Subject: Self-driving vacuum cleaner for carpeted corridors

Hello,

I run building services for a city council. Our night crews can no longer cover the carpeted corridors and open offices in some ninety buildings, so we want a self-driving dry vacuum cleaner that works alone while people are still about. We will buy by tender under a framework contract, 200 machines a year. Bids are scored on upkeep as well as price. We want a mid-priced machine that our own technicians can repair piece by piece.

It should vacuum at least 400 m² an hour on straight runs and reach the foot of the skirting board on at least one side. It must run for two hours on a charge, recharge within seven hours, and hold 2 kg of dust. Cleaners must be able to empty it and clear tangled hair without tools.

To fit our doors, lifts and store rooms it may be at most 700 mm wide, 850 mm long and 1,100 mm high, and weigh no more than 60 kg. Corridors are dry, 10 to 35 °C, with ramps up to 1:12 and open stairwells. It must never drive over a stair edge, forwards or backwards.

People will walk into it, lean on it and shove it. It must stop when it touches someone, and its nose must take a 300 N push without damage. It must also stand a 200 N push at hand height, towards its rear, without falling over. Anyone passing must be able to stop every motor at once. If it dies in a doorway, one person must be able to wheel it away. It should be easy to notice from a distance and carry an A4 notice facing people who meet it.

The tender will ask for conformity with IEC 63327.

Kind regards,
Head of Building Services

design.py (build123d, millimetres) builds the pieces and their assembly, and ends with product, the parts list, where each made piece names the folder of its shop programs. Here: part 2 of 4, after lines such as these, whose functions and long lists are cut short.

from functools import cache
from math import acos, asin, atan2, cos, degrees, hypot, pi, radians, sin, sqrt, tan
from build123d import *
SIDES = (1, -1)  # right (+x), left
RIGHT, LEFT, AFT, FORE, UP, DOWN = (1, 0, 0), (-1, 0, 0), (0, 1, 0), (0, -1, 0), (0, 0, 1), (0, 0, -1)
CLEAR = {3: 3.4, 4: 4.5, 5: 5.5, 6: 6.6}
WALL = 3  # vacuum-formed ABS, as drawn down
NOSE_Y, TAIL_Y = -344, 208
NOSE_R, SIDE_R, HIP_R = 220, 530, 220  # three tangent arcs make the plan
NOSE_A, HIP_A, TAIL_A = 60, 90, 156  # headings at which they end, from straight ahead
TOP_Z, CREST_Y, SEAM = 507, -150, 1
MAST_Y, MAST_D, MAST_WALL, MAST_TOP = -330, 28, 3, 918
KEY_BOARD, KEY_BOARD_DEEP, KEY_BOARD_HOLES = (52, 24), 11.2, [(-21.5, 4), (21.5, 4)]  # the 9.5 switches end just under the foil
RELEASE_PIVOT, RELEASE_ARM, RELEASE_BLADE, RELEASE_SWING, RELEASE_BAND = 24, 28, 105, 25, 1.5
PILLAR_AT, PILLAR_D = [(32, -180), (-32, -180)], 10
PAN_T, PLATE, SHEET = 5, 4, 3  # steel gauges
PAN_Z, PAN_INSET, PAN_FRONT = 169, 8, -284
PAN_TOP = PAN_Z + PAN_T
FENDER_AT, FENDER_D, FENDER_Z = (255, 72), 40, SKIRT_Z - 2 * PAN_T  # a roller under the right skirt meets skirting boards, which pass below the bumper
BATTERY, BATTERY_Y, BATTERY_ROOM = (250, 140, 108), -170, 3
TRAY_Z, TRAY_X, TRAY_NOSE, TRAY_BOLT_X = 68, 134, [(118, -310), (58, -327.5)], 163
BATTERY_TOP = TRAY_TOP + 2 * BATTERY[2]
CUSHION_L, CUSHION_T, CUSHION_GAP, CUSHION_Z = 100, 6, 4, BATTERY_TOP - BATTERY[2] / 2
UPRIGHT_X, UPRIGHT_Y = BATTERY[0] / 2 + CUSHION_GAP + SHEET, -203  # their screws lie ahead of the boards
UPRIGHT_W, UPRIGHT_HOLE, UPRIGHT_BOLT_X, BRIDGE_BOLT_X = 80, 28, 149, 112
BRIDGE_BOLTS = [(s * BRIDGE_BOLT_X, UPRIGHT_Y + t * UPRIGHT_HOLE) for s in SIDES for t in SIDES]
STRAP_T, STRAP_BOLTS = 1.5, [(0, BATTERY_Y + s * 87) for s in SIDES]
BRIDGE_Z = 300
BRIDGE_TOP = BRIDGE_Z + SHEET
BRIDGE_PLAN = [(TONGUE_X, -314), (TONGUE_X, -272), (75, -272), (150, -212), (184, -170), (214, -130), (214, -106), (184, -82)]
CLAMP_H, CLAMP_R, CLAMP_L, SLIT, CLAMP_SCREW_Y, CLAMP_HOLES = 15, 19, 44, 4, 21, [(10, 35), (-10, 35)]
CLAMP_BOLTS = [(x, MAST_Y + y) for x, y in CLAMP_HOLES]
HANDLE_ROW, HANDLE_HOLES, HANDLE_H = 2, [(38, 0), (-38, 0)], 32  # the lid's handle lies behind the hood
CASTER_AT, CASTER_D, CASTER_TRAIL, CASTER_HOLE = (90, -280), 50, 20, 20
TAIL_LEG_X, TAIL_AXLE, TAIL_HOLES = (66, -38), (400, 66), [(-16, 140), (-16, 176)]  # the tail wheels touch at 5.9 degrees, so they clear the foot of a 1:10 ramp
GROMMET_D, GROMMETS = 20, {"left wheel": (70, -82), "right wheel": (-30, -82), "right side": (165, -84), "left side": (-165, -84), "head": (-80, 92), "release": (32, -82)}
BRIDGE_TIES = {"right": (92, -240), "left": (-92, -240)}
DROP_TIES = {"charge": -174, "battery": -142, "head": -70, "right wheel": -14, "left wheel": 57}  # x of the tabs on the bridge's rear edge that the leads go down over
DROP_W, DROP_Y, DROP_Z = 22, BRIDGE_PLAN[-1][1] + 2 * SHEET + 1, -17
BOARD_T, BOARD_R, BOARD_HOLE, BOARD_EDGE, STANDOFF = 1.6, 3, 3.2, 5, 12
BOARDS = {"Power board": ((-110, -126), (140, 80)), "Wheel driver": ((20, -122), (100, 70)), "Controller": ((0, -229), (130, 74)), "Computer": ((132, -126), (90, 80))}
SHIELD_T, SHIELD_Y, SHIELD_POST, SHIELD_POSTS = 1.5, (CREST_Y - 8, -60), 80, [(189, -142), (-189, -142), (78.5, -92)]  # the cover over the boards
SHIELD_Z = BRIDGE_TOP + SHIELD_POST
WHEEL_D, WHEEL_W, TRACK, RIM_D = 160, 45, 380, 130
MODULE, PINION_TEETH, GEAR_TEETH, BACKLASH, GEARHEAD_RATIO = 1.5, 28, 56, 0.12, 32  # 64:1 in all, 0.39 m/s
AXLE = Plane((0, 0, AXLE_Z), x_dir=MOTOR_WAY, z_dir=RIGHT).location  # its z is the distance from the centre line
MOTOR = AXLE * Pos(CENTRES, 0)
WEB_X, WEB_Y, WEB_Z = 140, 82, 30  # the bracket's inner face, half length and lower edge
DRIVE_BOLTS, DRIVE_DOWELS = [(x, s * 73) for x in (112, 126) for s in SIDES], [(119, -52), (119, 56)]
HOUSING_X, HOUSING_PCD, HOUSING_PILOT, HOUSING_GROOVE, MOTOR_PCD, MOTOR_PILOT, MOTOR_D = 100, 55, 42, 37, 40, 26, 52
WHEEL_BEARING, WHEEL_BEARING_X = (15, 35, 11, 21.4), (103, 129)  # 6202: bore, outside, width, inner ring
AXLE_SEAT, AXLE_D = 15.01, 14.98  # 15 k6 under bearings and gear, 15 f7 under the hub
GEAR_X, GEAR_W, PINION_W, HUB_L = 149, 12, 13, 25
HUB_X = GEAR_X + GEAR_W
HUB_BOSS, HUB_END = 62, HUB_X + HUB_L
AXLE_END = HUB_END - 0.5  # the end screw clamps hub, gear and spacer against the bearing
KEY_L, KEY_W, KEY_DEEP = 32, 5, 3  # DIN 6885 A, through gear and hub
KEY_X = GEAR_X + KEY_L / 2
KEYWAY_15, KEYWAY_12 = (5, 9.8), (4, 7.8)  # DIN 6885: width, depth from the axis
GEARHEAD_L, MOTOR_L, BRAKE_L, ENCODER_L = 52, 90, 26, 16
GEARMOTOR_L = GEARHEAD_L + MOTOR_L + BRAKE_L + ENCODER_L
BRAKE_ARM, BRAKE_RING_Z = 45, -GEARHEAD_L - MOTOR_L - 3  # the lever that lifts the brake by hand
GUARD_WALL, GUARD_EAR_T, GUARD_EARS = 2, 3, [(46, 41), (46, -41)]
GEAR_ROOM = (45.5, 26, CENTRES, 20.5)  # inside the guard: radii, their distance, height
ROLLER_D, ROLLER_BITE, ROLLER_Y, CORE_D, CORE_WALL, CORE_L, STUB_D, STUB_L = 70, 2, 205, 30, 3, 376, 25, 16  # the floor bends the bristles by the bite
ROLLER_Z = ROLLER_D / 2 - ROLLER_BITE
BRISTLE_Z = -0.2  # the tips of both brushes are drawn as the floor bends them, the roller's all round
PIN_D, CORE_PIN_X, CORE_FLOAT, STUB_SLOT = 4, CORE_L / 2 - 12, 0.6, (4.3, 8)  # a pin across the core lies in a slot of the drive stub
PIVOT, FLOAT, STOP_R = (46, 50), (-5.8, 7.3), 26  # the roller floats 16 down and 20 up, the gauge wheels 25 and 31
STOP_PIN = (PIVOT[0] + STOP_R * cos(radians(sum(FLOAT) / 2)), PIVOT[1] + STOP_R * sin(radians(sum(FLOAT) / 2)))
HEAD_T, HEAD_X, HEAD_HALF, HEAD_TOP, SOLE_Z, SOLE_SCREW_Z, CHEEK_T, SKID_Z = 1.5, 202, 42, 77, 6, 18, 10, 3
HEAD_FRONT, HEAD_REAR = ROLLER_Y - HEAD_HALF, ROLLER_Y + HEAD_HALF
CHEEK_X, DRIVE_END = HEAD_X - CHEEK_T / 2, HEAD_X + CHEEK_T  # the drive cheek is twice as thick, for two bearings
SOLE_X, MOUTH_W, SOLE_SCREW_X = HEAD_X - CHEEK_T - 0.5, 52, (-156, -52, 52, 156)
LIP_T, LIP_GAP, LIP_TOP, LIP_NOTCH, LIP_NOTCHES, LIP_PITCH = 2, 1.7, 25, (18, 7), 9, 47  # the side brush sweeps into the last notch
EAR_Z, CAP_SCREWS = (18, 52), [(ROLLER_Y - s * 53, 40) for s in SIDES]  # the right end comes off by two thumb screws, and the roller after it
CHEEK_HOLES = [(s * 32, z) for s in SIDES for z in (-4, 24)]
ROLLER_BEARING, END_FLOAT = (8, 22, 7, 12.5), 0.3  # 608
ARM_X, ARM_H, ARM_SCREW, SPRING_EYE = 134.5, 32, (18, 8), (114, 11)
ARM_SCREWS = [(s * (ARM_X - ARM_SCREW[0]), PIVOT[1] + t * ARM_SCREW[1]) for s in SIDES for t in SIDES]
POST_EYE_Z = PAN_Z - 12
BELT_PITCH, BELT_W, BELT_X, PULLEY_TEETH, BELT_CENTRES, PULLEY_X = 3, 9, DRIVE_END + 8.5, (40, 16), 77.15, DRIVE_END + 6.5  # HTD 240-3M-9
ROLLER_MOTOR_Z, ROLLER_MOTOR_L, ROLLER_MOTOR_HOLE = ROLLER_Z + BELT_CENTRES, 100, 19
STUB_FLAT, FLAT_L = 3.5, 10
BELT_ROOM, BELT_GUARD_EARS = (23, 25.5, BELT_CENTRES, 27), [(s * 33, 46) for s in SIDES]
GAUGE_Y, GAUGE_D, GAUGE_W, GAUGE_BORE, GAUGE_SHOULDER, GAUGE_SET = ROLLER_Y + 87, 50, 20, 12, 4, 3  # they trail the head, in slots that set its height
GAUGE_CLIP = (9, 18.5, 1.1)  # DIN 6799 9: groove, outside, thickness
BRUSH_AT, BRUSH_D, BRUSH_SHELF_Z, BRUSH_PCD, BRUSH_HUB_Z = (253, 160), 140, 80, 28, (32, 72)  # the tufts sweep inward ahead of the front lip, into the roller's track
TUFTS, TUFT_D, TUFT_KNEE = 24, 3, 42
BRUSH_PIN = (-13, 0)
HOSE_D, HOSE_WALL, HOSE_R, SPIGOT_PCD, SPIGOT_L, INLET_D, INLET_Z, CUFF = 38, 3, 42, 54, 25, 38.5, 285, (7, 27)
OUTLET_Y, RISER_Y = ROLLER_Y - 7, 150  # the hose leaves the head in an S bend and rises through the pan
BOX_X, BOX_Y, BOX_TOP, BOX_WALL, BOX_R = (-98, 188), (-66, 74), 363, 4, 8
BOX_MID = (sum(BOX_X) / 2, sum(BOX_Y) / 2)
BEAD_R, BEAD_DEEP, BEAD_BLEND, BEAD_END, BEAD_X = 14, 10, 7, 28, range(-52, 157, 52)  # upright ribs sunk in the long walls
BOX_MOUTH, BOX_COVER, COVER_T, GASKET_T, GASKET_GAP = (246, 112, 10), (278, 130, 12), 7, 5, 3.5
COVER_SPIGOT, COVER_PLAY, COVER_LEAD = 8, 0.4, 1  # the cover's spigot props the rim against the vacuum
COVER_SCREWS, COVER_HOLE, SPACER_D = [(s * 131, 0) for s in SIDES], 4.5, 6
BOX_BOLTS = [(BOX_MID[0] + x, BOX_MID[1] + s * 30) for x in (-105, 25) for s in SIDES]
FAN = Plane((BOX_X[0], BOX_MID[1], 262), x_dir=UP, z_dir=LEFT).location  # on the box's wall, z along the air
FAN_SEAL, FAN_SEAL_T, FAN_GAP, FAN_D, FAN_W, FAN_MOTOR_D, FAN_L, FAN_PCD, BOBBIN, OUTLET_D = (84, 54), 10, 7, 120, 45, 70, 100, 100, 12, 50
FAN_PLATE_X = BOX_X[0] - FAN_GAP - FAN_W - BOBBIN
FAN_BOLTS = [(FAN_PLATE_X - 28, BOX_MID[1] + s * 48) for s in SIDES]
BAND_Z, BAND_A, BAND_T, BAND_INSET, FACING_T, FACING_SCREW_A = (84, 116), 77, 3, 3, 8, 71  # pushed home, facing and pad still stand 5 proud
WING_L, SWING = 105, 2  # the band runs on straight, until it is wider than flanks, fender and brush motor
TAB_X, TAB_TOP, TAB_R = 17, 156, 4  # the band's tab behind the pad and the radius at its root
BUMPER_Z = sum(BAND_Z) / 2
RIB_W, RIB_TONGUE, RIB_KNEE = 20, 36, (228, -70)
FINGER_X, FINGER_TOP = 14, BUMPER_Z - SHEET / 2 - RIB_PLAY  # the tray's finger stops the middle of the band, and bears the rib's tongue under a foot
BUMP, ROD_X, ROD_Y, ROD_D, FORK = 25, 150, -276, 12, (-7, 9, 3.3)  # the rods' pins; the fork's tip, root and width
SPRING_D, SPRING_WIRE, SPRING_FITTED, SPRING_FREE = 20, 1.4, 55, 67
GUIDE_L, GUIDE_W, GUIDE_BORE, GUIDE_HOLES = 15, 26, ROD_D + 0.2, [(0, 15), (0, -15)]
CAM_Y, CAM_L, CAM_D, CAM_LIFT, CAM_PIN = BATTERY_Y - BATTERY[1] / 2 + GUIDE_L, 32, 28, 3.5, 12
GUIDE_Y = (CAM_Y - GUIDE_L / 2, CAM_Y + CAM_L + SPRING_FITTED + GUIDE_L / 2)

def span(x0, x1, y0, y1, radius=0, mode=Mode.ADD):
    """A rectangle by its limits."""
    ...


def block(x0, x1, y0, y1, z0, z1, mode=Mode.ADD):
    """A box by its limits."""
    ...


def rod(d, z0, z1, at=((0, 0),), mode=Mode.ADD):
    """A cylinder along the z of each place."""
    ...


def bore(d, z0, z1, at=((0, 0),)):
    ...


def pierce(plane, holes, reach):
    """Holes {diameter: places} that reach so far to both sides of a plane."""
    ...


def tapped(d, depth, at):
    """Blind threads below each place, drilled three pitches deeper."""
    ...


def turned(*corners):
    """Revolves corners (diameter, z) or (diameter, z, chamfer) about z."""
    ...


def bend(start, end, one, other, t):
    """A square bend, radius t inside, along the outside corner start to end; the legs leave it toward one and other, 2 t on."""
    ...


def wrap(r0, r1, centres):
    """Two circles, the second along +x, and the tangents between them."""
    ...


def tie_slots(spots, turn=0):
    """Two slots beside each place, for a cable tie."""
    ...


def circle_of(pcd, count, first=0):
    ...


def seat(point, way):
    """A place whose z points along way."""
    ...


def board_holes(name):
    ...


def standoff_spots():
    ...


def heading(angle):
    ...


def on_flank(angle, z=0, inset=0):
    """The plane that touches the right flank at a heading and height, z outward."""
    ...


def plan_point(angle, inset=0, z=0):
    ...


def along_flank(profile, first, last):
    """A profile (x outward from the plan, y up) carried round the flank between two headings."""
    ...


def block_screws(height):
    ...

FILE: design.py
def make_battery_strap():
    t, half, top = STRAP_T, BATTERY[1] / 2 + CUSHION_GAP, BATTERY_TOP + CUSHION_GAP + STRAP_T
    with BuildPart() as strap:
        block(-15, 15, t - half, half - t, top - t, top)
        for s in SIDES:
            bend((-15, s * (half + t), top), (15, s * (half + t), top), (0, -s, 0), DOWN, t)
            block(-15, 15, s * half, s * (half + t), PAN_TOP + 2 * t, top - 2 * t)
            bend((-15, s * half, PAN_TOP), (15, s * half, PAN_TOP), (0, s, 0), UP, t)
            block(-15, 15, s * (half + 2 * t), s * (half + 22), PAN_TOP, PAN_TOP + t)
        bore(CLEAR[5], PAN_TOP, PAN_TOP + t, [(x, y - BATTERY_Y) for x, y in STRAP_BOLTS])
    return strap.part


def make_upright():
    t, x, half = SHEET, UPRIGHT_X, UPRIGHT_W / 2
    with BuildPart() as upright:
        block(x - t, x, -half, half, PAN_TOP + 2 * t, BRIDGE_Z - 2 * t)
        bend((x - t, -half, PAN_TOP), (x - t, half, PAN_TOP), RIGHT, UP, t)
        block(x + t, UPRIGHT_BOLT_X + 9, -half, half, PAN_TOP, PAN_TOP + t)
        bend((x, -half, BRIDGE_Z), (x, half, BRIDGE_Z), LEFT, DOWN, t)
        block(BRIDGE_BOLT_X - 10, x - 2 * t, -half, half, BRIDGE_Z - t, BRIDGE_Z)
        bore(CLEAR[5], PAN_TOP, PAN_TOP + t, [(UPRIGHT_BOLT_X, s * UPRIGHT_HOLE) for s in SIDES])
        bore(6.4, BRIDGE_Z - t, BRIDGE_Z, [(BRIDGE_BOLT_X, s * UPRIGHT_HOLE) for s in SIDES])  # M5 clinch nuts
    return upright.part


def make_bridge():
    with BuildPart() as bridge:
        with BuildSketch() as plan:
            Polygon(*BRIDGE_PLAN, *((-x, y) for x, y in BRIDGE_PLAN[::-1]), align=None)
            fillet(plan.vertices(), 4)
            tie_slots(BRIDGE_TIES.values(), 90)
            for x in DROP_TIES.values():
                span(x - DROP_W / 2, x + DROP_W / 2, BRIDGE_PLAN[-1][1], DROP_Y - 2 * SHEET)
        extrude(amount=SHEET)
        for x in DROP_TIES.values():
            bend((x - DROP_W / 2, DROP_Y, SHEET), (x + DROP_W / 2, DROP_Y, SHEET), FORE, DOWN, SHEET)
            with BuildSketch(Plane.XZ.offset(-DROP_Y)):
                span(x - DROP_W / 2, x + DROP_W / 2, DROP_Z - 9, -SHEET)
                tie_slots([(x, DROP_Z)])
            extrude(amount=SHEET)
        pierce(Plane.XY, {CLEAR[5]: BRIDGE_BOLTS + PILLAR_AT, CLEAR[4]: SHIELD_POSTS,
                          6.4: CLAMP_BOLTS + block_screws(BRIDGE_TOP), 4.2: standoff_spots()}, SHEET)  # M5 clinch nuts, M3 standoffs
        bore(10, 0, SHEET, [(-UPRIGHT_BOLT_X, UPRIGHT_Y + UPRIGHT_HOLE)])  # a driver reaches the left upright's foot
    return bridge.part


def make_board_cover():
    """It shuts the boards off from the bag's bay: a shelf, a wall up to the deck, and an apron beside the dust box."""
    t, (front, rear), half = SHIELD_T, SHIELD_Y, 208
    top, apron = SHIELD_Z + t, (-225, BOX_X[0] - 2)
    both = lambda edge: (*edge, *((-x, y) for x, y in edge[::-1]))
    with BuildPart() as cover:
        with BuildSketch(Plane.XY.offset(SHIELD_Z)):
            Polygon(*both([(half, front + 2 * t), (238, rear - 2 * t)]), align=None)
        extrude(amount=t)
        bend((-half, front, SHIELD_Z), (half, front, SHIELD_Z), AFT, UP, t)
        with BuildSketch(Plane.XZ.offset(-front)) as wall:
            Polygon(*both([(half, top + t), (half, 421), (182, 421), (171, TOP_Z - 7)]), align=None)
            fillet(wall.vertices().filter_by_position(Axis.Y, 400, TOP_Z), 5)
        extrude(amount=-t)
        bend((apron[0], rear, top), (apron[1], rear, top), FORE, DOWN, t)
        block(*apron, rear - t, rear, SHIELD_Z - 48, top - 2 * t)
        bore(CLEAR[4], SHIELD_Z, top, SHIELD_POSTS)
    return cover.part


def make_tail_bracket():
    """About the inner face of its leg, which arches over the head. Its wheel catches the robot when a push on the handlebar lifts the nose."""
    t, (y, z), (front, rear) = PLATE, TAIL_AXLE, (TAIL_HOLES[0][1] - 10, TAIL_Y - 8)
    with BuildPart() as bracket:
        with BuildSketch(Plane.YZ) as leg:
            Polygon((front, PAN_Z - 2 * t), (y - 12, z - 12), (y + 12, z - 12), (y + 12, z + 12), (HEAD_REAR + 35, 140), (rear, PAN_Z - 2 * t), align=None)
            fillet(leg.vertices().filter_by_position(Axis.Y, 0, 150), 10)
        extrude(amount=t)
        bend((t, front, PAN_Z), (t, rear, PAN_Z), LEFT, DOWN, t)
        block(TAIL_HOLES[0][0] - 10, -t, front, rear, PAN_Z - t, PAN_Z)
        bore(CLEAR[5], PAN_Z - t, PAN_Z, TAIL_HOLES)
        pierce(Plane.YZ, {CLEAR[6]: [TAIL_AXLE]}, t)
    return bracket.part


def clamp_plan():
    with BuildSketch() as plan:
        Circle(CLAMP_R)
        span(-CLAMP_R, CLAMP_R, 0, CLAMP_L)
        fillet(plan.vertices().group_by(Axis.Y)[-1], 3)
    return plan.sketch


def make_mast_clamp():
    """The cross screw is tightened first, then the two bolts."""
    with BuildPart() as clamp:
        extrude(clamp_plan(), CLAMP_H, dir=UP)
        bore(MAST_D, 0, CLAMP_H)
        chamfer(clamp.faces().sort_by(Axis.Z)[-1].inner_wires()[0].edges(), 0.5)
        bore(CLEAR[5], 0, CLAMP_H, CLAMP_HOLES)
        across = [seat((0, CLAMP_SCREW_Y, CLAMP_H / 2), RIGHT)]
        bore(CLEAR[5], 0, CLAMP_R, across)
        bore(5, -CLAMP_R, 0, across)
        block(-SLIT / 2, SLIT / 2, 0, CLAMP_L, 0, CLAMP_H, Mode.SUBTRACT)
    return clamp.part


def make_deck_pillar():
    length = TOP_Z - WALL - BRIDGE_TOP
    with BuildPart() as pillar:
        rod(PILLAR_D, 0, length)
        tapped(5, 12, [Pos(0, 0, length), seat((0, 0, 0), DOWN)])
    return pillar.part


def make_board(name):
    with BuildPart() as board:
        with BuildSketch():
            RectangleRounded(*BOARDS[name][1], BOARD_R)
        extrude(amount=BOARD_T)
        bore(BOARD_HOLE, 0, BOARD_T, board_holes(name))
    return board.part


def make_power_board():
    return make_board("Power board")


def make_wheel_driver():
    return make_board("Wheel driver")


def make_controller():
    return make_board("Controller")


def make_key_board():
    with BuildPart() as board:
        with BuildSketch():
            RectangleRounded(*KEY_BOARD, BOARD_R)
        extrude(amount=BOARD_T)
        bore(BOARD_HOLE, 0, BOARD_T, KEY_BOARD_HOLES)
    return board.part


# ---------------------------------------------------------------- wheel drive
def make_drive_bracket():
    outer = WEB_X + PLATE
    with BuildPart() as bracket:
        with BuildSketch(Plane.YZ.offset(WEB_X)) as web:
            span(-WEB_Y, WEB_Y, WEB_Z, PAN_Z - 2 * PLATE)
            fillet(web.vertices().group_by(Axis.Y)[0], 18)
        extrude(amount=PLATE)
        bend((outer, -WEB_Y, PAN_Z), (outer, WEB_Y, PAN_Z), LEFT, DOWN, PLATE)
        block(DRIVE_BOLTS[0][0] - 9, outer - 2 * PLATE, -WEB_Y, WEB_Y, PAN_Z - PLATE, PAN_Z)
        pierce(Plane.XY.offset(PAN_Z), {CLEAR[5]: DRIVE_BOLTS, 5.2: DRIVE_DOWELS}, PLATE)
        pierce(AXLE * Pos(0, 0, WEB_X), {HOUSING_PILOT + 0.2: [(0, 0)], CLEAR[5]: circle_of(HOUSING_PCD, 4, 45), 4: GUARD_EARS}, PLATE)
        pierce(MOTOR * Pos(0, 0, WEB_X), {MOTOR_PILOT + 0.2: [(0, 0)], CLEAR[5]: circle_of(MOTOR_PCD, 4, 45)}, PLATE)
        pierce(Plane.YZ.offset(WEB_X), {6: [(s * y, z) for s in SIDES for y, z in (PIVOT, STOP_PIN)]}, PLATE)  # the head's pins, for either side
    return bracket.part


def make_bearing_housing():
    face, length, seat_d = WEB_X - HOUSING_X, WEB_X + PLATE - HOUSING_X, WHEEL_BEARING[1] + 0.01  # H7: the outer rings slide in
    floor = WHEEL_BEARING_X[0] - HOUSING_X
    with BuildPart() as housing:
        turned((30, 0), (44, 0, 1), (44, face - 8), (66, face - 8, 0.5), (66, face, 0.5), (HOUSING_PILOT, face), (HOUSING_PILOT, length, 0.5),
               (seat_d, length, 0.5), (seat_d, floor), (30, floor))
        bore(HOUSING_GROOVE, face, face + 1.6)  # DIN 472 groove
        bore(5, face - 8, face, circle_of(HOUSING_PCD, 4, 45))
    return housing.part


def make_axle():
    start, width = WHEEL_BEARING_X[0], WHEEL_BEARING[2]
    second, length = WHEEL_BEARING_X[1] - start, AXLE_END - start
    with BuildPart() as axle:
        turned((0, 0), (AXLE_SEAT, 0, 0.8), (AXLE_SEAT, width), (19, width), (19, second), (AXLE_SEAT, second), (AXLE_SEAT, HUB_X - start - 1), (AXLE_D, HUB_X - start),
               (AXLE_D, length, 0.8), (0, length))
        tapped(6, 16, [Pos(0, 0, length)])
        with BuildSketch(Plane.YZ.offset(7.5 - KEY_DEEP)):
            with Locations((0, KEY_X - start)):
                SlotOverall(KEY_L, KEY_W, rotation=90)
        extrude(amount=KEY_W, mode=Mode.SUBTRACT)
    return axle.part


def make_axle_spacer():
    with BuildPart() as spacer:
        turned((15.1, 0, 0.3), (20, 0, 0.3), (20, GEAR_X - WEB_X, 0.3), (15.1, GEAR_X - WEB_X, 0.3))
    return spacer.part


def gear_blank(teeth, width, hole):
    with BuildPart() as blank:
        turned((hole, 0, 0.5), (MODULE * (teeth + 2), 0), (MODULE * (teeth + 2), width), (hole, width, 0.5))
    return blank.part


def spur_gear(teeth, width, hole, keyway):
    """20 degree involute teeth; one tooth and the keyway point along +x."""
    pitch = MODULE * teeth / 2
    base, root = pitch * cos(radians(20)), pitch - 1.25 * MODULE
    involute = lambda r: tan(acos(base / r)) - acos(base / r)

    def flank(r, side):
        angle = (pi * MODULE / 2 + BACKLASH) / (2 * pitch) + involute(max(r, base)) - involute(pitch)
        return r * cos(angle), side * r * sin(angle)

    radii = [root, pitch - 0.7 * MODULE, pitch, pitch + 0.6 * MODULE, pitch + 1.2 * MODULE]
    with BuildSketch() as gap:
        with BuildLine():
            sides = [Spline(*(flank(r, s) for r in radii)) for s in SIDES]
            for end in (0, 1):
                Line(sides[0] @ end, sides[1] @ end)
        make_face()
    with BuildPart() as gear:
        add(gear_blank(teeth, width, hole))
        with BuildSketch():
            with PolarLocations(0, teeth, 180 / teeth):
                add(gap.sketch)
        extrude(amount=width, mode=Mode.SUBTRACT)
        block(0, keyway[1], -keyway[0] / 2, keyway[0] / 2, 0, width, Mode.SUBTRACT)
    return gear.part


def make_wheel_gear():
    return spur_gear(GEAR_TEETH, GEAR_W, 15, KEYWAY_15)


def make_pinion():
    return spur_gear(PINION_TEETH, PINION_W, 12, KEYWAY_12)


def make_wheel_hub():
    near, hole = (TRACK - WHEEL_W) / 2 - HUB_X, WHEEL_BEARING[0]  # H7
    with BuildPart() as hub:
        turned((hole, 0, 0.4), (HUB_BOSS, 0, 0.5), (HUB_BOSS, near), (RIM_D, near), (RIM_D, near + WHEEL_W), (RIM_D - 14, near + WHEEL_W, 1), (RIM_D - 14, HUB_L), (hole, HUB_L))
        bore(18, near, HUB_L, circle_of(90, 6))
        block(0, KEYWAY_15[1], -KEY_W / 2, KEY_W / 2, 0, HUB_L, Mode.SUBTRACT)
    return hub.part


def make_tyre():
    with BuildPart() as tyre:
        turned((RIM_D, -WHEEL_W / 2), (WHEEL_D, -WHEEL_W / 2, 4), (WHEEL_D, WHEEL_W / 2, 4), (RIM_D, WHEEL_W / 2))
    return tyre.part


def guard_body(r0, r1, centres, height, wall=0):
    """The room over two wheels, with draft, grown by a wall."""
    with BuildPart() as body:
        extrude(wrap(r0 + wall, r1 + wall, centres), height + wall, dir=UP)
        draft(body.faces().filter_by(Axis.Z, reverse=True), Plane.XY, 1)
        fillet(body.edges().group_by(Axis.Z)[-1], 1 + wall)
    return body.part


def guard(room, ears):
    with BuildPart() as cup:
        add(guard_body(*room, GUARD_WALL))
        with BuildSketch():
            with Locations((ears[0][0], 0)):
                SlotCenterToCenter(2 * abs(ears[0][1]), 12, rotation=90)
        extrude(amount=GUARD_EAR_T, taper=2)
        add(guard_body(*room), mode=Mode.SUBTRACT)
        bore(CLEAR[4], 0, GUARD_EAR_T, ears)
    return cup.part


def make_gear_guard():
    with BuildPart() as cover:
        add(guard(GEAR_ROOM, GUARD_EARS))
        bore(HUB_BOSS + 2, 0, GEAR_ROOM[-1] + GUARD_WALL)
    return cover.part


def make_head_housing():
    t = HEAD_T
    end = HEAD_X - 2 * t
    with BuildPart() as housing:
        block(-HEAD_X, end, HEAD_FRONT + 2 * t, HEAD_REAR - 2 * t, HEAD_TOP - t, HEAD_TOP)
        for s, y, (ear, _) in zip(SIDES, (HEAD_FRONT, HEAD_REAR), CAP_SCREWS):
            bend((-HEAD_X, y, HEAD_TOP), (end, y, HEAD_TOP), (0, s, 0), DOWN, t)
            block(-HEAD_X, end, y, y + s * t, SOLE_Z + 4, HEAD_TOP - 2 * t)
            bend((HEAD_X, y + s * t, EAR_Z[0]), (HEAD_X, y + s * t, EAR_Z[1]), LEFT, (0, -s, 0), t)
            block(HEAD_X - t, HEAD_X, y - s * t, ear - s * 7, *EAR_Z)
            pierce(Plane.XZ.offset(-y), {CLEAR[4]: [(x, SOLE_SCREW_Z) for x in (-CHEEK_X, *SOLE_SCREW_X)]}, t)
        pierce(Plane.XZ.offset(-HEAD_FRONT), {5.4: ARM_SCREWS}, t)  # M4 clinch nuts
        pierce(Plane.YZ.offset(HEAD_X), {5.4: CAP_SCREWS}, t)
        pierce(Pos(0, OUTLET_Y, HEAD_TOP), {HOSE_D - 4: [(0, 0)], 5.4: circle_of(SPIGOT_PCD, 3), CLEAR[4]: [(-CHEEK_X, ROLLER_Y - OUTLET_Y)]}, t)
    return housing.part


def make_sole_plate():
    """One edge of the mouth; it clamps a lip against the housing's wall."""
    t, half = HEAD_T, HEAD_HALF - HEAD_T - LIP_GAP
    with BuildPart() as sole:
        block(-SOLE_X, SOLE_X, MOUTH_W / 2, half - 2 * t, SOLE_Z, SOLE_Z + t)
        bend((-SOLE_X, half, SOLE_Z), (SOLE_X, half, SOLE_Z), FORE, UP, t)
        block(-SOLE_X, SOLE_X, half - t, half, SOLE_Z + 2 * t, LIP_TOP)
        pierce(Plane.XZ, {5.4: [(x, SOLE_SCREW_Z) for x in SOLE_SCREW_X]}, half)  # M4 clinch nuts
    return sole.part


def make_rear_lip():
    with BuildPart() as lip:
        block(-SOLE_X, SOLE_X, 0, LIP_TOP, 0, LIP_T)
        bore(CLEAR[4], 0, LIP_T, [(x, SOLE_SCREW_Z) for x in SOLE_SCREW_X])
    return lip.part


def make_front_lip():
    """Air and grit come in fast through its notches."""
    with BuildPart() as lip:
        add(make_rear_lip())
        with BuildSketch():
            with GridLocations(LIP_PITCH, 0, LIP_NOTCHES, 1):
                RectangleRounded(LIP_NOTCH[0], 2 * LIP_NOTCH[1], 3)
        extrude(amount=LIP_T, mode=Mode.SUBTRACT)
    return lip.part


def cheek_blank(bearings):
    """A skid that shuts one end of the mouth. The left cheek has two bearings; the right one slides into the housing."""
    play = {1: 0.3, 2: 0}[bearings]
    half = HEAD_HALF - HEAD_T - play
    with BuildPart() as blank:
        with BuildSketch() as outline:
            span(-half, half, SKID_Z - ROLLER_Z, HEAD_TOP - HEAD_T - play - ROLLER_Z)
            fillet(outline.vertices().group_by(Axis.Y)[-1], 2)
            fillet(outline.vertices().group_by(Axis.Y)[0], 6)
            Circle(9, mode=Mode.SUBTRACT)
        extrude(amount=-bearings * CHEEK_T)
    return blank.part


def cheek_body(bearings):
    _, outside, width, _ = ROLLER_BEARING
    with BuildPart() as cheek:
        add(cheek_blank(bearings))
        bore(outside + 0.01, -bearings * width - END_FLOAT, 0)  # H7; the side plate shuts it
        chamfer(cheek.faces().sort_by(Axis.Z)[-1].inner_wires()[0].edges(), 0.4)
    return cheek.part


def make_head_cheek():
    with BuildPart() as cheek:
        add(cheek_body(1))
        bore(4, -CHEEK_T, 0, CHEEK_HOLES)
    return cheek.part


def make_drive_cheek():
    inside = CHEEK_X - DRIVE_END
    with BuildPart() as cheek:
        add(cheek_body(2))
        tapped(4, 10, CHEEK_HOLES)
        tapped(4, 10, [seat((s * (HEAD_HALF - HEAD_T), SOLE_SCREW_Z - ROLLER_Z, inside), (s, 0, 0)) for s in SIDES])
        tapped(4, 10, [seat((0, HEAD_TOP - HEAD_T - ROLLER_Z, inside), AFT)])
    return cheek.part


def make_head_arm():
    """About its pivot; the left arm is the same piece turned over."""
    t, reach, half = PLATE, HEAD_FRONT - PIVOT[0], ARM_H / 2
    swing = FLOAT[1] - FLOAT[0]
    with BuildPart() as arm:
        with BuildSketch(Plane.YZ):
            Circle(half)
            span(0, reach - 2 * t, -half, half)
            with BuildLine(mode=Mode.PRIVATE):
                travel = CenterArc((0, 0), STOP_R, -swing / 2 + 0.3, swing - 0.6)
            SlotArc(travel, 8.3, mode=Mode.SUBTRACT)
        extrude(amount=t / 2, both=True)
        bend((t / 2, reach, -half), (t / 2, reach, half), LEFT, FORE, t)
        block(-ARM_SCREW[0] - 8, t / 2 - 2 * t, reach - t, reach, -half, half)
        pierce(Plane.YZ, {12: [(0, 0)], 3.2: [(SPRING_EYE[0] - PIVOT[0], s * SPRING_EYE[1]) for s in SIDES]}, t)
        pierce(Plane.XZ.offset(-reach), {CLEAR[4]: [(-ARM_SCREW[0], s * ARM_SCREW[1]) for s in SIDES]}, t)
    return arm.part


def make_pivot_bush():
    with BuildPart() as bush:
        turned((8.1, -2.3), (12.06, -2.3, 0.4), (12.06, PLATE / 2), (18, PLATE / 2), (18, WEB_X - ARM_X - 0.2), (8.1, WEB_X - ARM_X - 0.2, 0.3))
    return bush.part


def side_plate(top):
    """A plate on a cheek's outer face, in (y, z): it reaches aft to the gauge wheel's slot."""
    with BuildSketch() as plate:
        Polygon((HEAD_FRONT + 1, 13), (GAUGE_Y + 12, 13), (GAUGE_Y + 12, 38), *top, align=None)
        fillet(plate.vertices().filter_by(lambda v: v.X > GAUGE_Y or v.Y < 14), 6)
        for d, spots in {18: [(0, 0)], CLEAR[4]: CHEEK_HOLES}.items():
            with Locations((ROLLER_Y, ROLLER_Z)), Locations(*spots):
                Circle(d / 2, mode=Mode.SUBTRACT)
        with Locations((GAUGE_Y, GAUGE_D / 2)):
            SlotCenterToCenter(2 * GAUGE_SET, CLEAR[6], rotation=90, mode=Mode.SUBTRACT)
    return plate.sketch


def make_motor_plate():
    top = ROLLER_MOTOR_Z + 28
    with BuildPart() as plate:
        with BuildSketch() as face:
            add(side_plate([(HEAD_REAR, 85), (ROLLER_Y + 27, top), (ROLLER_Y - 27, top), (HEAD_FRONT + 1, 85)]))
            fillet(face.vertices().group_by(Axis.Y)[-1], 12)
            with Locations((ROLLER_Y, ROLLER_MOTOR_Z)):  # slots to tension the belt
                SlotCenterToCenter(4, 18.4, rotation=90, mode=Mode.SUBTRACT)
                with GridLocations(2 * ROLLER_MOTOR_HOLE, 0, 2, 1):
                    SlotCenterToCenter(4, CLEAR[4], rotation=90, mode=Mode.SUBTRACT)
        extrude(amount=PLATE)
        pierce(Pos(ROLLER_Y, ROLLER_Z), {4: BELT_GUARD_EARS}, PLATE)
    return plate.part


def make_brush_plate():
    t, (x, y) = PLATE, BRUSH_AT
    root = BRUSH_SHELF_Z - 2 * t
    with BuildPart() as plate:
        extrude(Plane.YZ.offset(HEAD_X) * side_plate([(HEAD_REAR, root), (y - 22, root), (y - 22, 30)]), t, dir=RIGHT)
        pierce(Plane.YZ.offset(HEAD_X), {CLEAR[4]: CAP_SCREWS}, t)
        bend((HEAD_X, y - 22, BRUSH_SHELF_Z), (HEAD_X, y + 22, BRUSH_SHELF_Z), RIGHT, DOWN, t)
        with BuildSketch(Plane.XY.offset(BRUSH_SHELF_Z)) as shelf:
            span(HEAD_X + 2 * t, x + 20, y - 22, y + 22)
            fillet(shelf.vertices().group_by(Axis.X)[-1], 20)  # in a turn on the spot it clears a wall that the tufts touched
        extrude(amount=-t)
        pierce(Pos(x, y, BRUSH_SHELF_Z), {12.2: [(0, 0)], CLEAR[3]: circle_of(BRUSH_PCD, 4, 45)}, t)
    return plate.part


def make_belt_guard():
    return guard(BELT_ROOM, [(up, across) for across, up in BELT_GUARD_EARS])


def make_roller_core():
    with BuildPart() as core:
        rod(CORE_D, -CORE_L / 2, CORE_L / 2)
        bore(CORE_D - 2 * CORE_WALL, -CORE_L / 2, CORE_L / 2)
        for s in SIDES:
            bore(STUB_D, s * CORE_L / 2, s * (CORE_L / 2 - STUB_L - 2))
        bore(PIN_D, -CORE_D, CORE_D, [seat((0, 0, CORE_PIN_X), RIGHT)])
    return core.part


def stub_blank(start, face, bearings, end):
    """A tapered plug that slips into the core, then from x = start: thread guard, shoulder, 8 m5 journal up to the cheek's face, and 8 f7 end."""
    plug, beyond = STUB_D - 0.08, face - start
    shoulder = beyond - bearings * ROLLER_BEARING[2]
    with BuildPart() as stub:
        turned((0, -STUB_L), (plug, -STUB_L, 4), (plug, 0), (38, 0), (38, 2.5), (11.5, 2.5), (11.5, shoulder), (8.009, shoulder),
               (8.009, beyond), (7.98, beyond + 1), (7.98, end - start, 0.5), (0, end - start))
    return stub.part


def make_idle_stub():
    return stub_blank(CORE_L / 2 + CORE_FLOAT, HEAD_X, 1, HEAD_X + 3)


def drive_stub_blank():
    return stub_blank(CORE_L / 2, DRIVE_END, 2, PULLEY_X + 21)


def make_drive_stub():
    width, depth = STUB_SLOT
    with BuildPart() as stub:
        add(drive_stub_blank())
        block(-STUB_D, STUB_D, -width / 2, width / 2, -STUB_L, depth - STUB_L, Mode.SUBTRACT)
        block(STUB_FLAT, 5, -4, 4, PULLEY_X + 21 - FLAT_L - CORE_L / 2, PULLEY_X + 22 - CORE_L / 2, Mode.SUBTRACT)  # flat for the set screw
    return stub.part


def make_gauge_axle():
    journal, groove, (neck, _, clip) = GAUGE_BORE - 0.08, GAUGE_SHOULDER + GAUGE_W + 0.4, GAUGE_CLIP
    with BuildPart() as axle:
        turned((0, 0), (18, 0, 0.5), (18, GAUGE_SHOULDER, 0.5), (journal, GAUGE_SHOULDER), (journal, groove), (neck, groove), (neck, groove + clip + 0.05),
               (journal, groove + clip + 0.05), (journal, groove + 3.6, 0.5), (0, groove + 3.6))
        tapped(6, 12, [seat((0, 0, 0), DOWN)])
    return axle.part


def plain_wheel(d):
    with BuildPart() as wheel:
        turned((GAUGE_BORE, 0, 0.5), (d, 0, 3), (d, GAUGE_W, 3), (GAUGE_BORE, GAUGE_W, 0.5))
    return wheel.part


def make_gauge_wheel():
    return plain_wheel(GAUGE_D)


def make_fender_roller():
    return plain_wheel(FENDER_D)


def make_brush_hub():
    length = BRUSH_HUB_Z[1] - BRUSH_HUB_Z[0]
    with BuildPart() as hub:
        turned((0, 0), (36, 0, 0.5), (36, 6), (20, 22), (20, length, 0.5), (6, length, 0.4), (6, length - 18), (5.8, length - 18), (5.8, length - 18.5), (0, length - 18.5))
        tapped(5, 12, [seat((0, 0, 0), DOWN)])
        bore(4, 0, 10, [seat((0, 0, length - 8), RIGHT)])
        bore(2.98, 0, length, [BRUSH_PIN])  # the pin that drives the brush
    return hub.part


# ---------------------------------------------------------------- air path
def make_head_spigot():
    with BuildPart() as spigot:
        turned((HOSE_D - 4, 0), (64, 0), (64, 3), (HOSE_D, 3), (HOSE_D, SPIGOT_L, 0.8), (HOSE_D - 4, SPIGOT_L))
        bore(CLEAR[4], 0, 3, circle_of(SPIGOT_PCD, 3))
    return spigot.part


def make_bag_spigot():
    with BuildPart() as spigot:
        turned((HOSE_D - 4, -20), (HOSE_D, -20, 0.8), (HOSE_D, 0), (64, 0), (64, 3), (HOSE_D, 3), (HOSE_D, SPIGOT_L, 0.8), (HOSE_D - 4, SPIGOT_L))
        bore(CLEAR[4], 0, 3, circle_of(SPIGOT_PCD, 3))
    return spigot.part

def make_spigot_ring():
    """Inside the dust box: the wall is clamped between it and the bag spigot."""
    with BuildPart() as backing:
        rod(SPIGOT_PCD + 13, 0, PAN_T)
        pierce(Plane.XY, {INLET_D: [(0, 0)], 4: circle_of(SPIGOT_PCD, 3)}, PAN_T)
    return backing.part


def inlet_place():
    return Plane((0, BOX_Y[1], INLET_Z), x_dir=UP, z_dir=AFT).location


def box_body(inset):
    with BuildPart() as bead:
        with BuildSketch(Plane.YZ):
            SlotCenterToCenter(BOX_TOP - PAN_TOP - 2 * BEAD_END, 2 * (BEAD_R + inset), rotation=90)
            split(bisect_by=Plane.YZ)
        revolve(axis=Axis.Z)
    with BuildPart() as body:
        block(BOX_X[0] + inset, BOX_X[1] - inset, BOX_Y[0] + inset, BOX_Y[1] - inset, PAN_TOP + inset, BOX_TOP - inset)
        fillet(body.edges(), BOX_R - inset)
        walls = [Pos(x, y - s * (BEAD_R - BEAD_DEEP), (PAN_TOP + BOX_TOP) / 2) * Rot(0, 0, 90 + 90 * s) for s, y in zip(SIDES, BOX_Y) for x in BEAD_X if x or s > 0]  # none at the inlet
        add([place * bead.part for place in walls], mode=Mode.SUBTRACT)
        fillet(body.edges(Select.NEW), BEAD_BLEND - inset)
    return body.part


def make_dust_box():
    with BuildPart() as box:
        add(box_body(0))
        add(box_body(BOX_WALL), mode=Mode.SUBTRACT)
        with BuildSketch(Plane((*BOX_MID, BOX_TOP))):
            RectangleRounded(*BOX_MOUTH)
        extrude(amount=-BOX_WALL, mode=Mode.SUBTRACT)
        pierce(Pos(*BOX_MID, BOX_TOP), {5: COVER_SCREWS}, BOX_WALL)  # M4 inserts
        pierce(Plane.XY.offset(PAN_TOP), {CLEAR[5]: BOX_BOLTS}, BOX_WALL)
        pierce(inlet_place(), {INLET_D: [(0, 0)], CLEAR[4]: circle_of(SPIGOT_PCD, 3)}, BOX_WALL)
        pierce(FAN, {OUTLET_D: [(0, 0)]}, BOX_WALL)
    return box.part


def cover_spigot():
    length, width, radius = BOX_MOUTH
    with BuildSketch() as plan:
        RectangleRounded(length - 2 * COVER_PLAY, width - 2 * COVER_PLAY, radius - COVER_PLAY)
    return plan.sketch


def make_box_cover():
    with BuildPart() as cover:
        with BuildSketch():
            RectangleRounded(*BOX_COVER)
        extrude(amount=COVER_T)
        extrude(cover_spigot(), COVER_SPIGOT, dir=DOWN)
        chamfer(cover.edges().group_by(Axis.Z)[0], COVER_LEAD)
        bore(COVER_HOLE, 0, COVER_T, COVER_SCREWS)
    return cover.part


def make_cover_gasket():
    with BuildPart() as gasket:
        with BuildSketch():
            RectangleRounded(*BOX_COVER)
            RectangleRounded(*BOX_MOUTH, mode=Mode.SUBTRACT)
        extrude(amount=GASKET_T)
        bore(SPACER_D, 0, GASKET_T, COVER_SCREWS)
    return gasket.part


def make_fan_seal():
    with BuildPart() as seal:
        rod(FAN_SEAL[0], 0, FAN_SEAL_T)
        bore(FAN_SEAL[1], 0, FAN_SEAL_T)
    return seal.part


def make_fan_bracket():
    t, (front, rear) = SHEET, (BOX_MID[1] - FAN_D / 2, BOX_MID[1] + FAN_D / 2)
    with BuildPart() as bracket:
        with BuildSketch(Plane.YZ.offset(FAN_PLATE_X)) as web:
            span(front, rear, PAN_TOP + 2 * t, FAN.position.Z + FAN_D / 2)
            fillet(web.vertices().group_by(Axis.Y)[-1], 50)
        extrude(amount=-t)
        bend((FAN_PLATE_X, front, PAN_TOP), (FAN_PLATE_X, rear, PAN_TOP), LEFT, UP, t)
        block(FAN_BOLTS[0][0] - 9, FAN_PLATE_X - 2 * t, front, rear, PAN_TOP, PAN_TOP + t)
        bore(CLEAR[5], PAN_TOP, PAN_TOP + t, FAN_BOLTS)
        pierce(FAN * Pos(0, 0, BOX_X[0] - FAN_PLATE_X), {FAN_MOTOR_D + 8: [(0, 0)], CLEAR[4]: circle_of(FAN_PCD, 3, 60)}, t)
    return bracket.part


# ---------------------------------------------------------------- bumper
def bumper_strip(inset, t):
    with BuildSketch() as section:
        span(-inset - t, -inset, *BAND_Z)
    with BuildPart() as strip:
        add(along_flank(section.sketch, 0, BAND_A))
        extrude(Plane(plan_point(BAND_A), x_dir=heading(BAND_A), z_dir=heading(BAND_A - 90)) * section.sketch, WING_L, dir=heading(BAND_A + 90))
        bore(CLEAR[6], -10, 10, [on_flank(FACING_SCREW_A, BUMPER_Z)])
        mirror(about=Plane.YZ)
    return strip.part


def make_bumper_band():
    centre, outside = [(0, NOSE_Y + NOSE_R)], 2 * (NOSE_R - BAND_INSET)
    with BuildPart() as band:
        rod(outside, BAND_Z[1], TAB_TOP, centre)
        bore(outside - 2 * BAND_T, BAND_Z[1], TAB_TOP, centre)
        with BuildSketch(Plane.XZ.offset(-NOSE_Y)):
            span(-TAB_X - TAB_R, TAB_X + TAB_R, BAND_Z[1], TAB_TOP)
            for s in SIDES:
                span(s * TAB_X, 2 * s * TAB_X, BAND_Z[1], TAB_TOP + TAB_R, TAB_R, Mode.SUBTRACT)
        extrude(amount=-20, mode=Mode.INTERSECT)
        add(bumper_strip(BAND_INSET, BAND_T))
    return band.part


def make_bumper_facing():
    return bumper_strip(BAND_INSET - FACING_T, FACING_T)


def make_bumper_rib():
    """Welded inside the band, it makes a T section of it. It lies in the rods' forks and the skirts' slots, and over the tray's finger"""
    edge = lambda angle, inward=0: Vector(plan_point(angle, BAND_INSET + BAND_T + inward))
    end, pin_y = edge(BAND_A) + heading(BAND_A + 90) * WING_L, ROD_Y + BUMP
    heel = pin_y + FORK[1] - 1.5
    with BuildPart() as rib:
        with BuildSketch():
            with BuildLine():
                for first, last, inward in ((0, NOSE_A, 0), (NOSE_A, BAND_A, 0), (0, NOSE_A, RIB_W)):
                    ThreePointArc(*(edge(angle, inward) for angle in (first, (first + last) / 2, last)))
                Polyline(edge(BAND_A), end, (RIB_KNEE[0], end.Y), RIB_KNEE, edge(NOSE_A, RIB_W))
                Line(edge(0), edge(0, RIB_W))
            make_face()
            span(-FINGER_X, FINGER_X, edge(0, RIB_W / 2).Y, edge(0, RIB_TONGUE).Y, 4)
            span(ROD_X - 20, ROD_X + 4, pin_y - 20, heel)
            span(ROD_X - 20, ROD_X + 12, heel, heel + 30, 4, Mode.SUBTRACT)  # clears the rod and its guide
            with Locations(edge(FACING_SCREW_A)):
                RectangleRounded(10.4, 22, 2, rotation=FACING_SCREW_A, mode=Mode.SUBTRACT)  # holds the facing's M6 nut by its flats
            mirror(about=Plane.YZ)
            with Locations((-ROD_X, pin_y)):
                SlotCenterToCenter(4, PIN_D + 0.3, mode=Mode.SUBTRACT)  # takes up the swing and what the rods' distance strays
        extrude(amount=SHEET / 2, both=True)
        bore(PIN_D + 0.2, -SHEET, SHEET, [(ROD_X, pin_y)])
    return rib.part


def make_bumper_rod():
    """Bright bar, about the pin in its fork."""
    tip, root, width = FORK
    with BuildPart() as bar:
        rod(ROD_D, tip, GUIDE_Y[1] + GUIDE_L / 2 - ROD_Y)
        block(-ROD_D, ROD_D, -width / 2, width / 2, tip, root, Mode.SUBTRACT)
        bore(PIN_D, -ROD_D, ROD_D, [seat((0, 0, 0), AFT), seat((0, 0, CAM_Y + CAM_PIN - ROD_Y), RIGHT)])
    return bar.part


def make_bumper_cam():
    """Its cone lifts the switch's plunger, its tail carries the spring, and its ends stop on the two guides."""
    hole, land, length = ROD_D + 0.1, CAM_D - 2 * CAM_LIFT, CAM_L + SPRING_FITTED - BUMP
    with BuildPart() as cam:
        turned((hole, 0, 0.5), (CAM_D, 0, 0.5), (CAM_D, CAM_L - 10), (land, CAM_L - 4), (land, CAM_L), (16.5, CAM_L), (16.5, length, 0.5), (hole, length))
        bore(PIN_D, -CAM_D, CAM_D, [seat((0, 0, CAM_PIN), RIGHT)])
    return cam.part


def make_bumper_guide():
    with BuildPart() as guide:
        block(-GUIDE_L / 2, GUIDE_L / 2, -22, 22, 0, GUIDE_W)
        bore(GUIDE_BORE, -GUIDE_L, GUIDE_L, [seat((0, 0, ROD_X - TRAY_X), RIGHT)])
        chamfer(guide.edges().filter_by(GeomType.CIRCLE), 0.4)
        bore(CLEAR[4], 0, GUIDE_W, GUIDE_HOLES)
    return guide.part


def make_bumper_spring():
    with BuildPart() as spring:
        rod(SPRING_D, 0, SPRING_FITTED)
        bore(SPRING_D - 2 * SPRING_WIRE, 0, SPRING_FITTED)
    return spring.part


# ---------------------------------------------------------------- standard parts
def hexagon(af, z0, z1, mode=Mode.ADD):
    with BuildSketch(Plane.XY.offset(z0)) as section:
        RegularPolygon(af / 2, 6, major_radius=False)
    extrude(section.sketch, z1 - z0, mode=mode)


@cache
def cap_screw(d, length):
    """ISO 4762"""
    head, key = {3: (5.5, 2.5), 4: (7, 3), 5: (8.5, 4), 6: (10, 5)}[d]
    with BuildPart() as screw:
        turned((0, -length), (d, -length, d / 10), (d, 0), (head, 0), (head, d, d / 10), (0, d))
        hexagon(key, d / 2, d, Mode.SUBTRACT)
    return screw.part


@cache
def button_screw(d, length):
    """ISO 7380"""
    head, key = {3: (5.7, 2), 4: (7.6, 2.5), 5: (9.5, 3), 6: (10.5, 4)}[d]
    high = 0.55 * d
    with BuildPart() as screw:
        turned((0, -length), (d, -length, d / 10), (d, 0), (head, 0), (head, 0.15 * high), (0.8 * head, 0.62 * high), (0.46 * head, high), (0, high))
        hexagon(key, 0.4 * high, high, Mode.SUBTRACT)
    return screw.part


@cache
def tapping_screw(length):
    """2.9 pan head"""
    with BuildPart() as screw:
        turned((0, -length), (0.6, -length), (2.9, 2.3 - length), (2.9, 0), (5.5, 0), (5.5, 2.4, 1), (0, 2.4))
        for turn in (0, 90):
            with Locations(Pos(0, 0, 2.4) * Rot(0, 0, turn)):
                Box(3, 0.7, 2.6, mode=Mode.SUBTRACT)
    return screw.part


@cache
def set_screw(d, length):
    """ISO 4026"""
    with BuildPart() as screw:
        turned((0, -length), (d, -length, 0.12 * d), (d, 0), (0, 0))
        hexagon(d / 2, -d / 2, 0, Mode.SUBTRACT)
    return screw.part


def make_shoulder_screw():
    with BuildPart() as screw:
        turned((0, -11), (6, -11, 0.6), (6, 0), (7.98, 0), (7.98, 8), (13, 8), (13, 13.5, 0.6), (0, 13.5))
        hexagon(4, 10, 13.5, Mode.SUBTRACT)
    return screw.part


@cache
def thumb_screw(length):
    """DIN 464 M4"""
    with BuildPart() as screw:
        turned((0, -length), (4, -length, 0.4), (4, 0), (8, 0), (8, 6), (16, 6, 0.4), (16, 9.5, 0.4), (0, 9.5))
    return screw.part


def make_cover_post():
    with BuildPart() as post:
        hexagon(7, 0, SHIELD_POST)
        bore(4, -10, 0, [Pos(0, 0, SHIELD_POST), seat((0, 0, 0), DOWN)])
    return post.part


def make_lid_handle():
    (right, _), (left, _) = HANDLE_HOLES
    with BuildPart() as handle:
        with BuildLine():
            FilletPolyline((right, 0, 0), (right, 0, HANDLE_H - 4), (left, 0, HANDLE_H - 4), (left, 0, 0), radius=12)
        with BuildSketch(Plane((right, 0, 0))):
            Circle(4)
        sweep()
        rod(14, 0, 2, HANDLE_HOLES)
        bore(4, 0, 10, HANDLE_HOLES)
    return handle.part


@cache
def ring(hole, outside, height):
    """A washer, bearing ring, standoff or insert."""
    with BuildPart() as piece:
        rod(outside, 0, height)
        bore(hole, 0, height)
    return piece.part


@cache
def circlip(hole, outside, t, gap):
    with BuildPart() as clip:
        add(ring(hole, outside, t))
        block(0, outside, -gap / 2, gap / 2, 0, t, Mode.SUBTRACT)
    return clip.part


@cache
def clinch_nut(d):
    shank, body, high = {4: (5.4, 7.9, 2), 5: (6.4, 8.7, 2)}[d]
    with BuildPart() as nut:
        turned((d, -0.9), (shank, -0.9), (shank, 0), (body, 0), (body, high), (d, high))
    return nut.part


@cache
def lock_nut(d):
    """ISO 10511"""
    af, body, high = {4: (7, 3.2, 5), 6: (10, 5.2, 7)}[d]
    with BuildPart() as nut:
        hexagon(af, 0, body)
        rod(0.88 * af, body, high)
        bore(d, 0, high)
    return nut.part


def panel_nut(d):
    with BuildPart() as nut:
        hexagon(d + 5, 0, 4)
        bore(d, 0, 4)
    return nut.part


@cache
def dowel(d, length):
    with BuildPart() as pin:
        turned((0, 0), (d, 0, d / 10), (d, length, d / 10), (0, length))
    return pin.part


@cache
def spring_pin(length):
    """ISO 8752, about its middle; without its slit"""
    with BuildPart() as pin:
        turned((PIN_D - 1.6, -length / 2), (PIN_D, -length / 2, 0.5), (PIN_D, length / 2, 0.5), (PIN_D - 1.6, length / 2))
    return pin.part


def make_axle_key():
    with BuildPart() as key:
        with BuildSketch(Plane.YZ):
            SlotOverall(KEY_L, KEY_W, rotation=90)
        extrude(amount=KEY_W)
    return key.part


def make_grommet():
    with BuildPart() as grommet:
        turned((15, -1.5), (GROMMET_D, -1.5), (22, 0), (GROMMET_D, 0), (GROMMET_D, PAN_T), (24, PAN_T), (24, PAN_T + 1.5), (15, PAN_T + 1.5))
    return grommet.part


def lead_bush(hole, way, length):
    """A rubber bush that lines a drilled hole for the pod's lead."""
    with BuildPart() as bush:
        turned((way, -length), (hole + 0.4, -length, 0.4), (hole + 0.4, 0), (hole + 3, 0), (hole + 3, 1), (way, 1))
    return bush.part


def make_strap_cushion():
    with BuildPart() as cushion:
        block(-15, 15, -CUSHION_L / 2, CUSHION_L / 2, -CUSHION_T, 0)
    return cushion.part


def make_tie_mount():
    with BuildPart() as mount:
        block(-6, 6, -6, 6, 0, 1)
        block(-4, 4, -3, 3, 1, 4)
        block(-2, 2, -3, 3, 1, 2.8, Mode.SUBTRACT)
    return mount.part


# ---------------------------------------------------------------- bought units
def make_wheel_gearhead():
    """The gearmotor's parts have z = 0 at its mounting face."""
    with BuildPart() as case:
        turned((15.2, 3), (MOTOR_PILOT, 3, 0.5), (MOTOR_PILOT, 0), (MOTOR_D, 0, 1), (MOTOR_D, -GEARHEAD_L, 1), (8.2, -GEARHEAD_L), (8.2, 6 - GEARHEAD_L),
               (42, 6 - GEARHEAD_L), (42, -16), (15.2, -16))
        bore(5, -10, 0, circle_of(MOTOR_PCD, 4, 45))
    return case.part


def make_gearhead_shaft():
    end = HUB_X - WEB_X
    with BuildPart() as shaft:  # planet carrier, shoulder, keyed seat, DIN 471 groove
        turned((0, -34), (40, -34), (40, -16.2), (15, -16.2), (15, end - PINION_W), (12, end - PINION_W), (12, end), (11.5, end), (11.5, end + 1.1),
               (12, end + 1.1), (12, end + 2.5, 0.4), (0, end + 2.5))
        block(0, 7.5, -2, 2, end - PINION_W + 0.5, end - 0.5)  # its key, in one with it
    return shaft.part


def can(d, z0, z1, room, shaft):
    """A motor's case with an end shield at each end."""
    turned((shaft, z0), (d, z0, 1), (d, z1, 1), (shaft, z1), (shaft, z1 - 5), (room, z1 - 5), (room, z0 + 5), (shaft, z0 + 5))


def make_wheel_motor():
    with BuildPart() as stator:
        can(MOTOR_D, -GEARHEAD_L - MOTOR_L, -GEARHEAD_L, 35, 8.1)
    return stator.part


def make_wheel_brake():
    with BuildPart() as brake:
        can(MOTOR_D - 4, ENCODER_L - GEARMOTOR_L, -GEARHEAD_L - MOTOR_L, 38, 8.4)
        add(Pos(0, 0, BRAKE_RING_Z - 1.6) * ring(42, MOTOR_D, 3.2), mode=Mode.SUBTRACT)
    return brake.part


def make_brake_arm():
    """Turned, its ramps lift the brake and open a switch in the motor's lead; the brake's springs turn it back."""
    with BuildPart() as arm:
        with BuildSketch(Plane.XY.offset(BRAKE_RING_Z)):
            add(wrap(MOTOR_D / 2, 5, BRAKE_ARM))
            Circle(21.05, mode=Mode.SUBTRACT)
        extrude(amount=1.5, both=True)
        block(BRAKE_ARM - 4, BRAKE_ARM + 4, -3, 3, BRAKE_RING_Z, 4 - WEB_X)
        bore(2.5, -3, 3, [seat((BRAKE_ARM, 0, -WEB_X), AFT)])
    return arm.part


def make_release_perch():
    """The hand lever's parts lie about its pivot."""
    mast = [(0, -RELEASE_PIVOT)]
    with BuildPart() as perch:
        rod(MAST_D + 2 * RELEASE_BAND, -24, -8, mast)
        block(-7, 7, -RELEASE_PIVOT, RELEASE_ARM + 6, -24, -8)
        block(-7, 7, -7, 7, -8, 7)
        block(-4.1, 4.1, -7, 7, -8, 7, Mode.SUBTRACT)
        rod(5, -7, 7, [seat((0, 0, 0), RIGHT)])
        bore(MAST_D, -24, -8, mast)
        bore(2.5, -24, -8, [(0, RELEASE_ARM)])
    return perch.part


def make_release_lever():
    """Its heel rests on the perch, and its blade is squeezed to the mast."""
    lean = radians(RELEASE_SWING) - asin((RELEASE_PIVOT - MAST_D / 2 - 5) / RELEASE_BLADE)
    with BuildPart() as lever:
        with BuildSketch(Plane.YZ):
            add(Rot(0, 0, 90 - degrees(lean)) * wrap(7, 5, RELEASE_BLADE))
            Polygon((0, 0), (12, -8), (RELEASE_ARM + 5, -8), (RELEASE_ARM + 5, 4), (35 * sin(lean), 35 * cos(lean)), align=None)
            Circle(2.55, mode=Mode.SUBTRACT)
        extrude(amount=4, both=True)
    return lever.part


def make_wheel_encoder():
    with BuildPart() as cap:
        rod(MOTOR_D - 8, -GEARMOTOR_L, ENCODER_L - GEARMOTOR_L)
        bore(28, 8 - GEARMOTOR_L, ENCODER_L - GEARMOTOR_L)
        block(-5, 5, -8, 8, -GEARMOTOR_L - 3, -GEARMOTOR_L)  # Micro-Fit socket
    return cap.part


def make_wheel_rotor():
    tail = -GEARHEAD_L - MOTOR_L
    with BuildPart() as rotor:
        rod(8, 10 - GEARMOTOR_L, -34.5)
        rod(12, 7 - GEARHEAD_L, -34.5)  # sun
        rod(34, tail + 5.2, -GEARHEAD_L - 5.2)  # armature
        rod(36, tail - 10, tail - 5.3)  # brake disc
        rod(24, 10 - GEARMOTOR_L, 13 - GEARMOTOR_L)  # encoder magnet
    return rotor.part


def make_roller_motor():
    with BuildPart() as case:
        can(MOTOR_D, -ROLLER_MOTOR_L, 0, 31, 6.1)
        add(ring(6.1, 18, 2.5))
        bore(4, -8, 0, [(0, s * ROLLER_MOTOR_HOLE) for s in SIDES])
        block(-19, -8, -6, 6, -ROLLER_MOTOR_L - 3, -ROLLER_MOTOR_L)  # VH socket
    return case.part


def make_roller_rotor():
    end = PULLEY_X + 21 - DRIVE_END
    with BuildPart() as rotor:
        rod(6, 1 - ROLLER_MOTOR_L, end)
        rod(30, 5.2 - ROLLER_MOTOR_L, -5.2)
        block(2.5, 4, -3, 3, end - 12, end, Mode.SUBTRACT)
    return rotor.part


def pulley_d(teeth):
    return teeth * BELT_PITCH / pi - 0.76  # HTD 3M


def make_pulley(teeth, hole, hub):
    with BuildPart() as pulley:
        rod(pulley_d(teeth), 1, 12)
        bore(1.9, 1, 12, circle_of(pulley_d(teeth) - 0.6, teeth))
        for z in (0, 12):
            rod(pulley_d(teeth) + 4, z, z + 1)
        rod(hub, 13, 20)
        bore(hole, 0, 20)
        bore(3, 0, hub, [seat((0, 0, 16.5), RIGHT)])
    return pulley.part


def make_belt():
    big, small = (pulley_d(teeth) / 2 for teeth in PULLEY_TEETH)
    with BuildPart() as belt:  # without its teeth
        extrude(wrap(big + 1.3, small + 1.3, BELT_CENTRES) - wrap(big, small, BELT_CENTRES), BELT_W, dir=UP)
    return belt.part


def make_roller_brush():
    """Four spiral rows of bristles on a sleeve that is bonded to the core."""
    with BuildPart() as brush:
        with BuildSketch(Plane.XY.offset(-CORE_L / 2), mode=Mode.PRIVATE) as rows:
            with PolarLocations(0, 2, angular_range=180):
                Rectangle(ROLLER_D + 2, 4)
            Circle(ROLLER_Z - BRISTLE_Z, mode=Mode.INTERSECT)
            Circle(CORE_D / 2 + 3)
        add(Solid.extrude_linear_with_rotation(rows.sketch.face(), (0, 0, -CORE_L / 2), (0, 0, CORE_L), 180))
        bore(CORE_D + 0.1, -CORE_L, CORE_L)
    return brush.part


def make_brush_motor():
    with BuildPart() as case:
        turned((6.1, -3), (12, -3), (12, 0), (37, 0), (37, 30, 1), (34, 30), (34, 100, 2), (0, 100), (0, 22), (18, 22), (18, 8), (6.1, 8))
        bore(3, 0, 7, circle_of(BRUSH_PCD, 4, 45))
        block(-21, -15, -5, 5, 14, 22)  # XH socket
    return case.part


def make_brush_shaft():
    with BuildPart() as shaft:
        rod(6, -24, 10)
        rod(17, 8.1, 21.9)
        block(2.5, 4, -3, 3, -24, -9, Mode.SUBTRACT)
    return shaft.part


def make_side_brush():
    top, low = BRUSH_HUB_Z[0], BRISTLE_Z + TUFT_D / 2
    with BuildPart() as tuft:
        with BuildLine() as path:
            FilletPolyline((17, 0, top - 4), (TUFT_KNEE, 0, low), (BRUSH_D / 2, 0, low), radius=20)
        with BuildSketch(Plane(path.wire() @ 0, z_dir=path.wire() % 0)):
            Circle(TUFT_D / 2)
        sweep()
    with BuildPart() as brush:
        turned((CLEAR[5], top - 7), (48, top - 7, 1), (48, top, 2), (CLEAR[5], top))
        with PolarLocations(0, TUFTS):
            add(tuft.part)
        bore(3.3, top - 7, top, [BRUSH_PIN])
    return brush.part


def make_caster_plate():
    with BuildPart() as plate:
        with BuildSketch():
            RectangleRounded(52, 52, 6)
        extrude(amount=-2)
        rod(32, -7, -2)
        rod(10, -10.1, -7)
        rod(18, -12.5, -10.1)
        bore(CLEAR[5], -2, 0, [(s * CASTER_HOLE, t * CASTER_HOLE) for s in SIDES for t in SIDES])
    return plate.part


def make_caster_fork():
    axle = (CASTER_TRAIL, CASTER_D / 2 - TRAY_Z)
    with BuildPart() as fork:
        with BuildSketch(Plane.YZ) as leg:
            Polygon((-12, -8), (axle[0] - 7, axle[1] - 7), (axle[0] + 9, axle[1] - 7), (14, -8), align=None)
            fillet(leg.vertices().group_by(Axis.Y)[0], 5)
        extrude(amount=14, both=True)
        block(-11.5, 11.5, -40, 60, -70, -10, Mode.SUBTRACT)
        rod(36, -10, -7.1)
        bore(10.2, -10, -7)
        rod(6, -15, 15, [seat((0, *axle), RIGHT)])
    return fork.part


def make_caster_wheel():
    with BuildPart() as wheel:
        rod(CASTER_D, -10, 10)
        fillet(wheel.edges().filter_by(GeomType.CIRCLE), 4)
        rod(16, -11.2, 11.2)
        bore(6.2, -12, 12)
    return wheel.part


def spring_ends():
    return PIVOT[1] + SPRING_EYE[1] + 0.8, POST_EYE_Z - 0.8


def make_head_spring():
    """32 coils of 1 mm wire, with a hook at each end."""
    length, r, halves = spring_ends()[1] - spring_ends()[0], 5, 64
    turns = [Vector(0, y, 2 * r + (length - 4 * r) * k / (halves + 2)) for k, y in enumerate([0, *(r * (-1) ** k for k in range(halves + 1)), 0])]
    with BuildPart() as spring:
        with BuildLine():
            first = arc = ThreePointArc((r, 0, r), (0, 0, 0), turns[0])
            for point in turns[1:]:
                arc = TangentArc(arc @ 1, point, tangent=arc % 1)
            ThreePointArc(turns[-1], (0, 0, length), (-r, 0, length - r))
        with BuildSketch(Plane(first @ 0, z_dir=first % 0)):
            Circle(0.5)
        sweep()
    return spring.part


def make_spring_post():
    eye = POST_EYE_Z - PAN_Z
    with BuildPart() as post:
        rod(4, 0, 6)
        hexagon(7, -4, 0)
        block(-1, 1, -3, 3, eye - 3.5, -4)
        bore(3.2, -2, 2, [seat((0, 0, eye), RIGHT)])
    return post.part
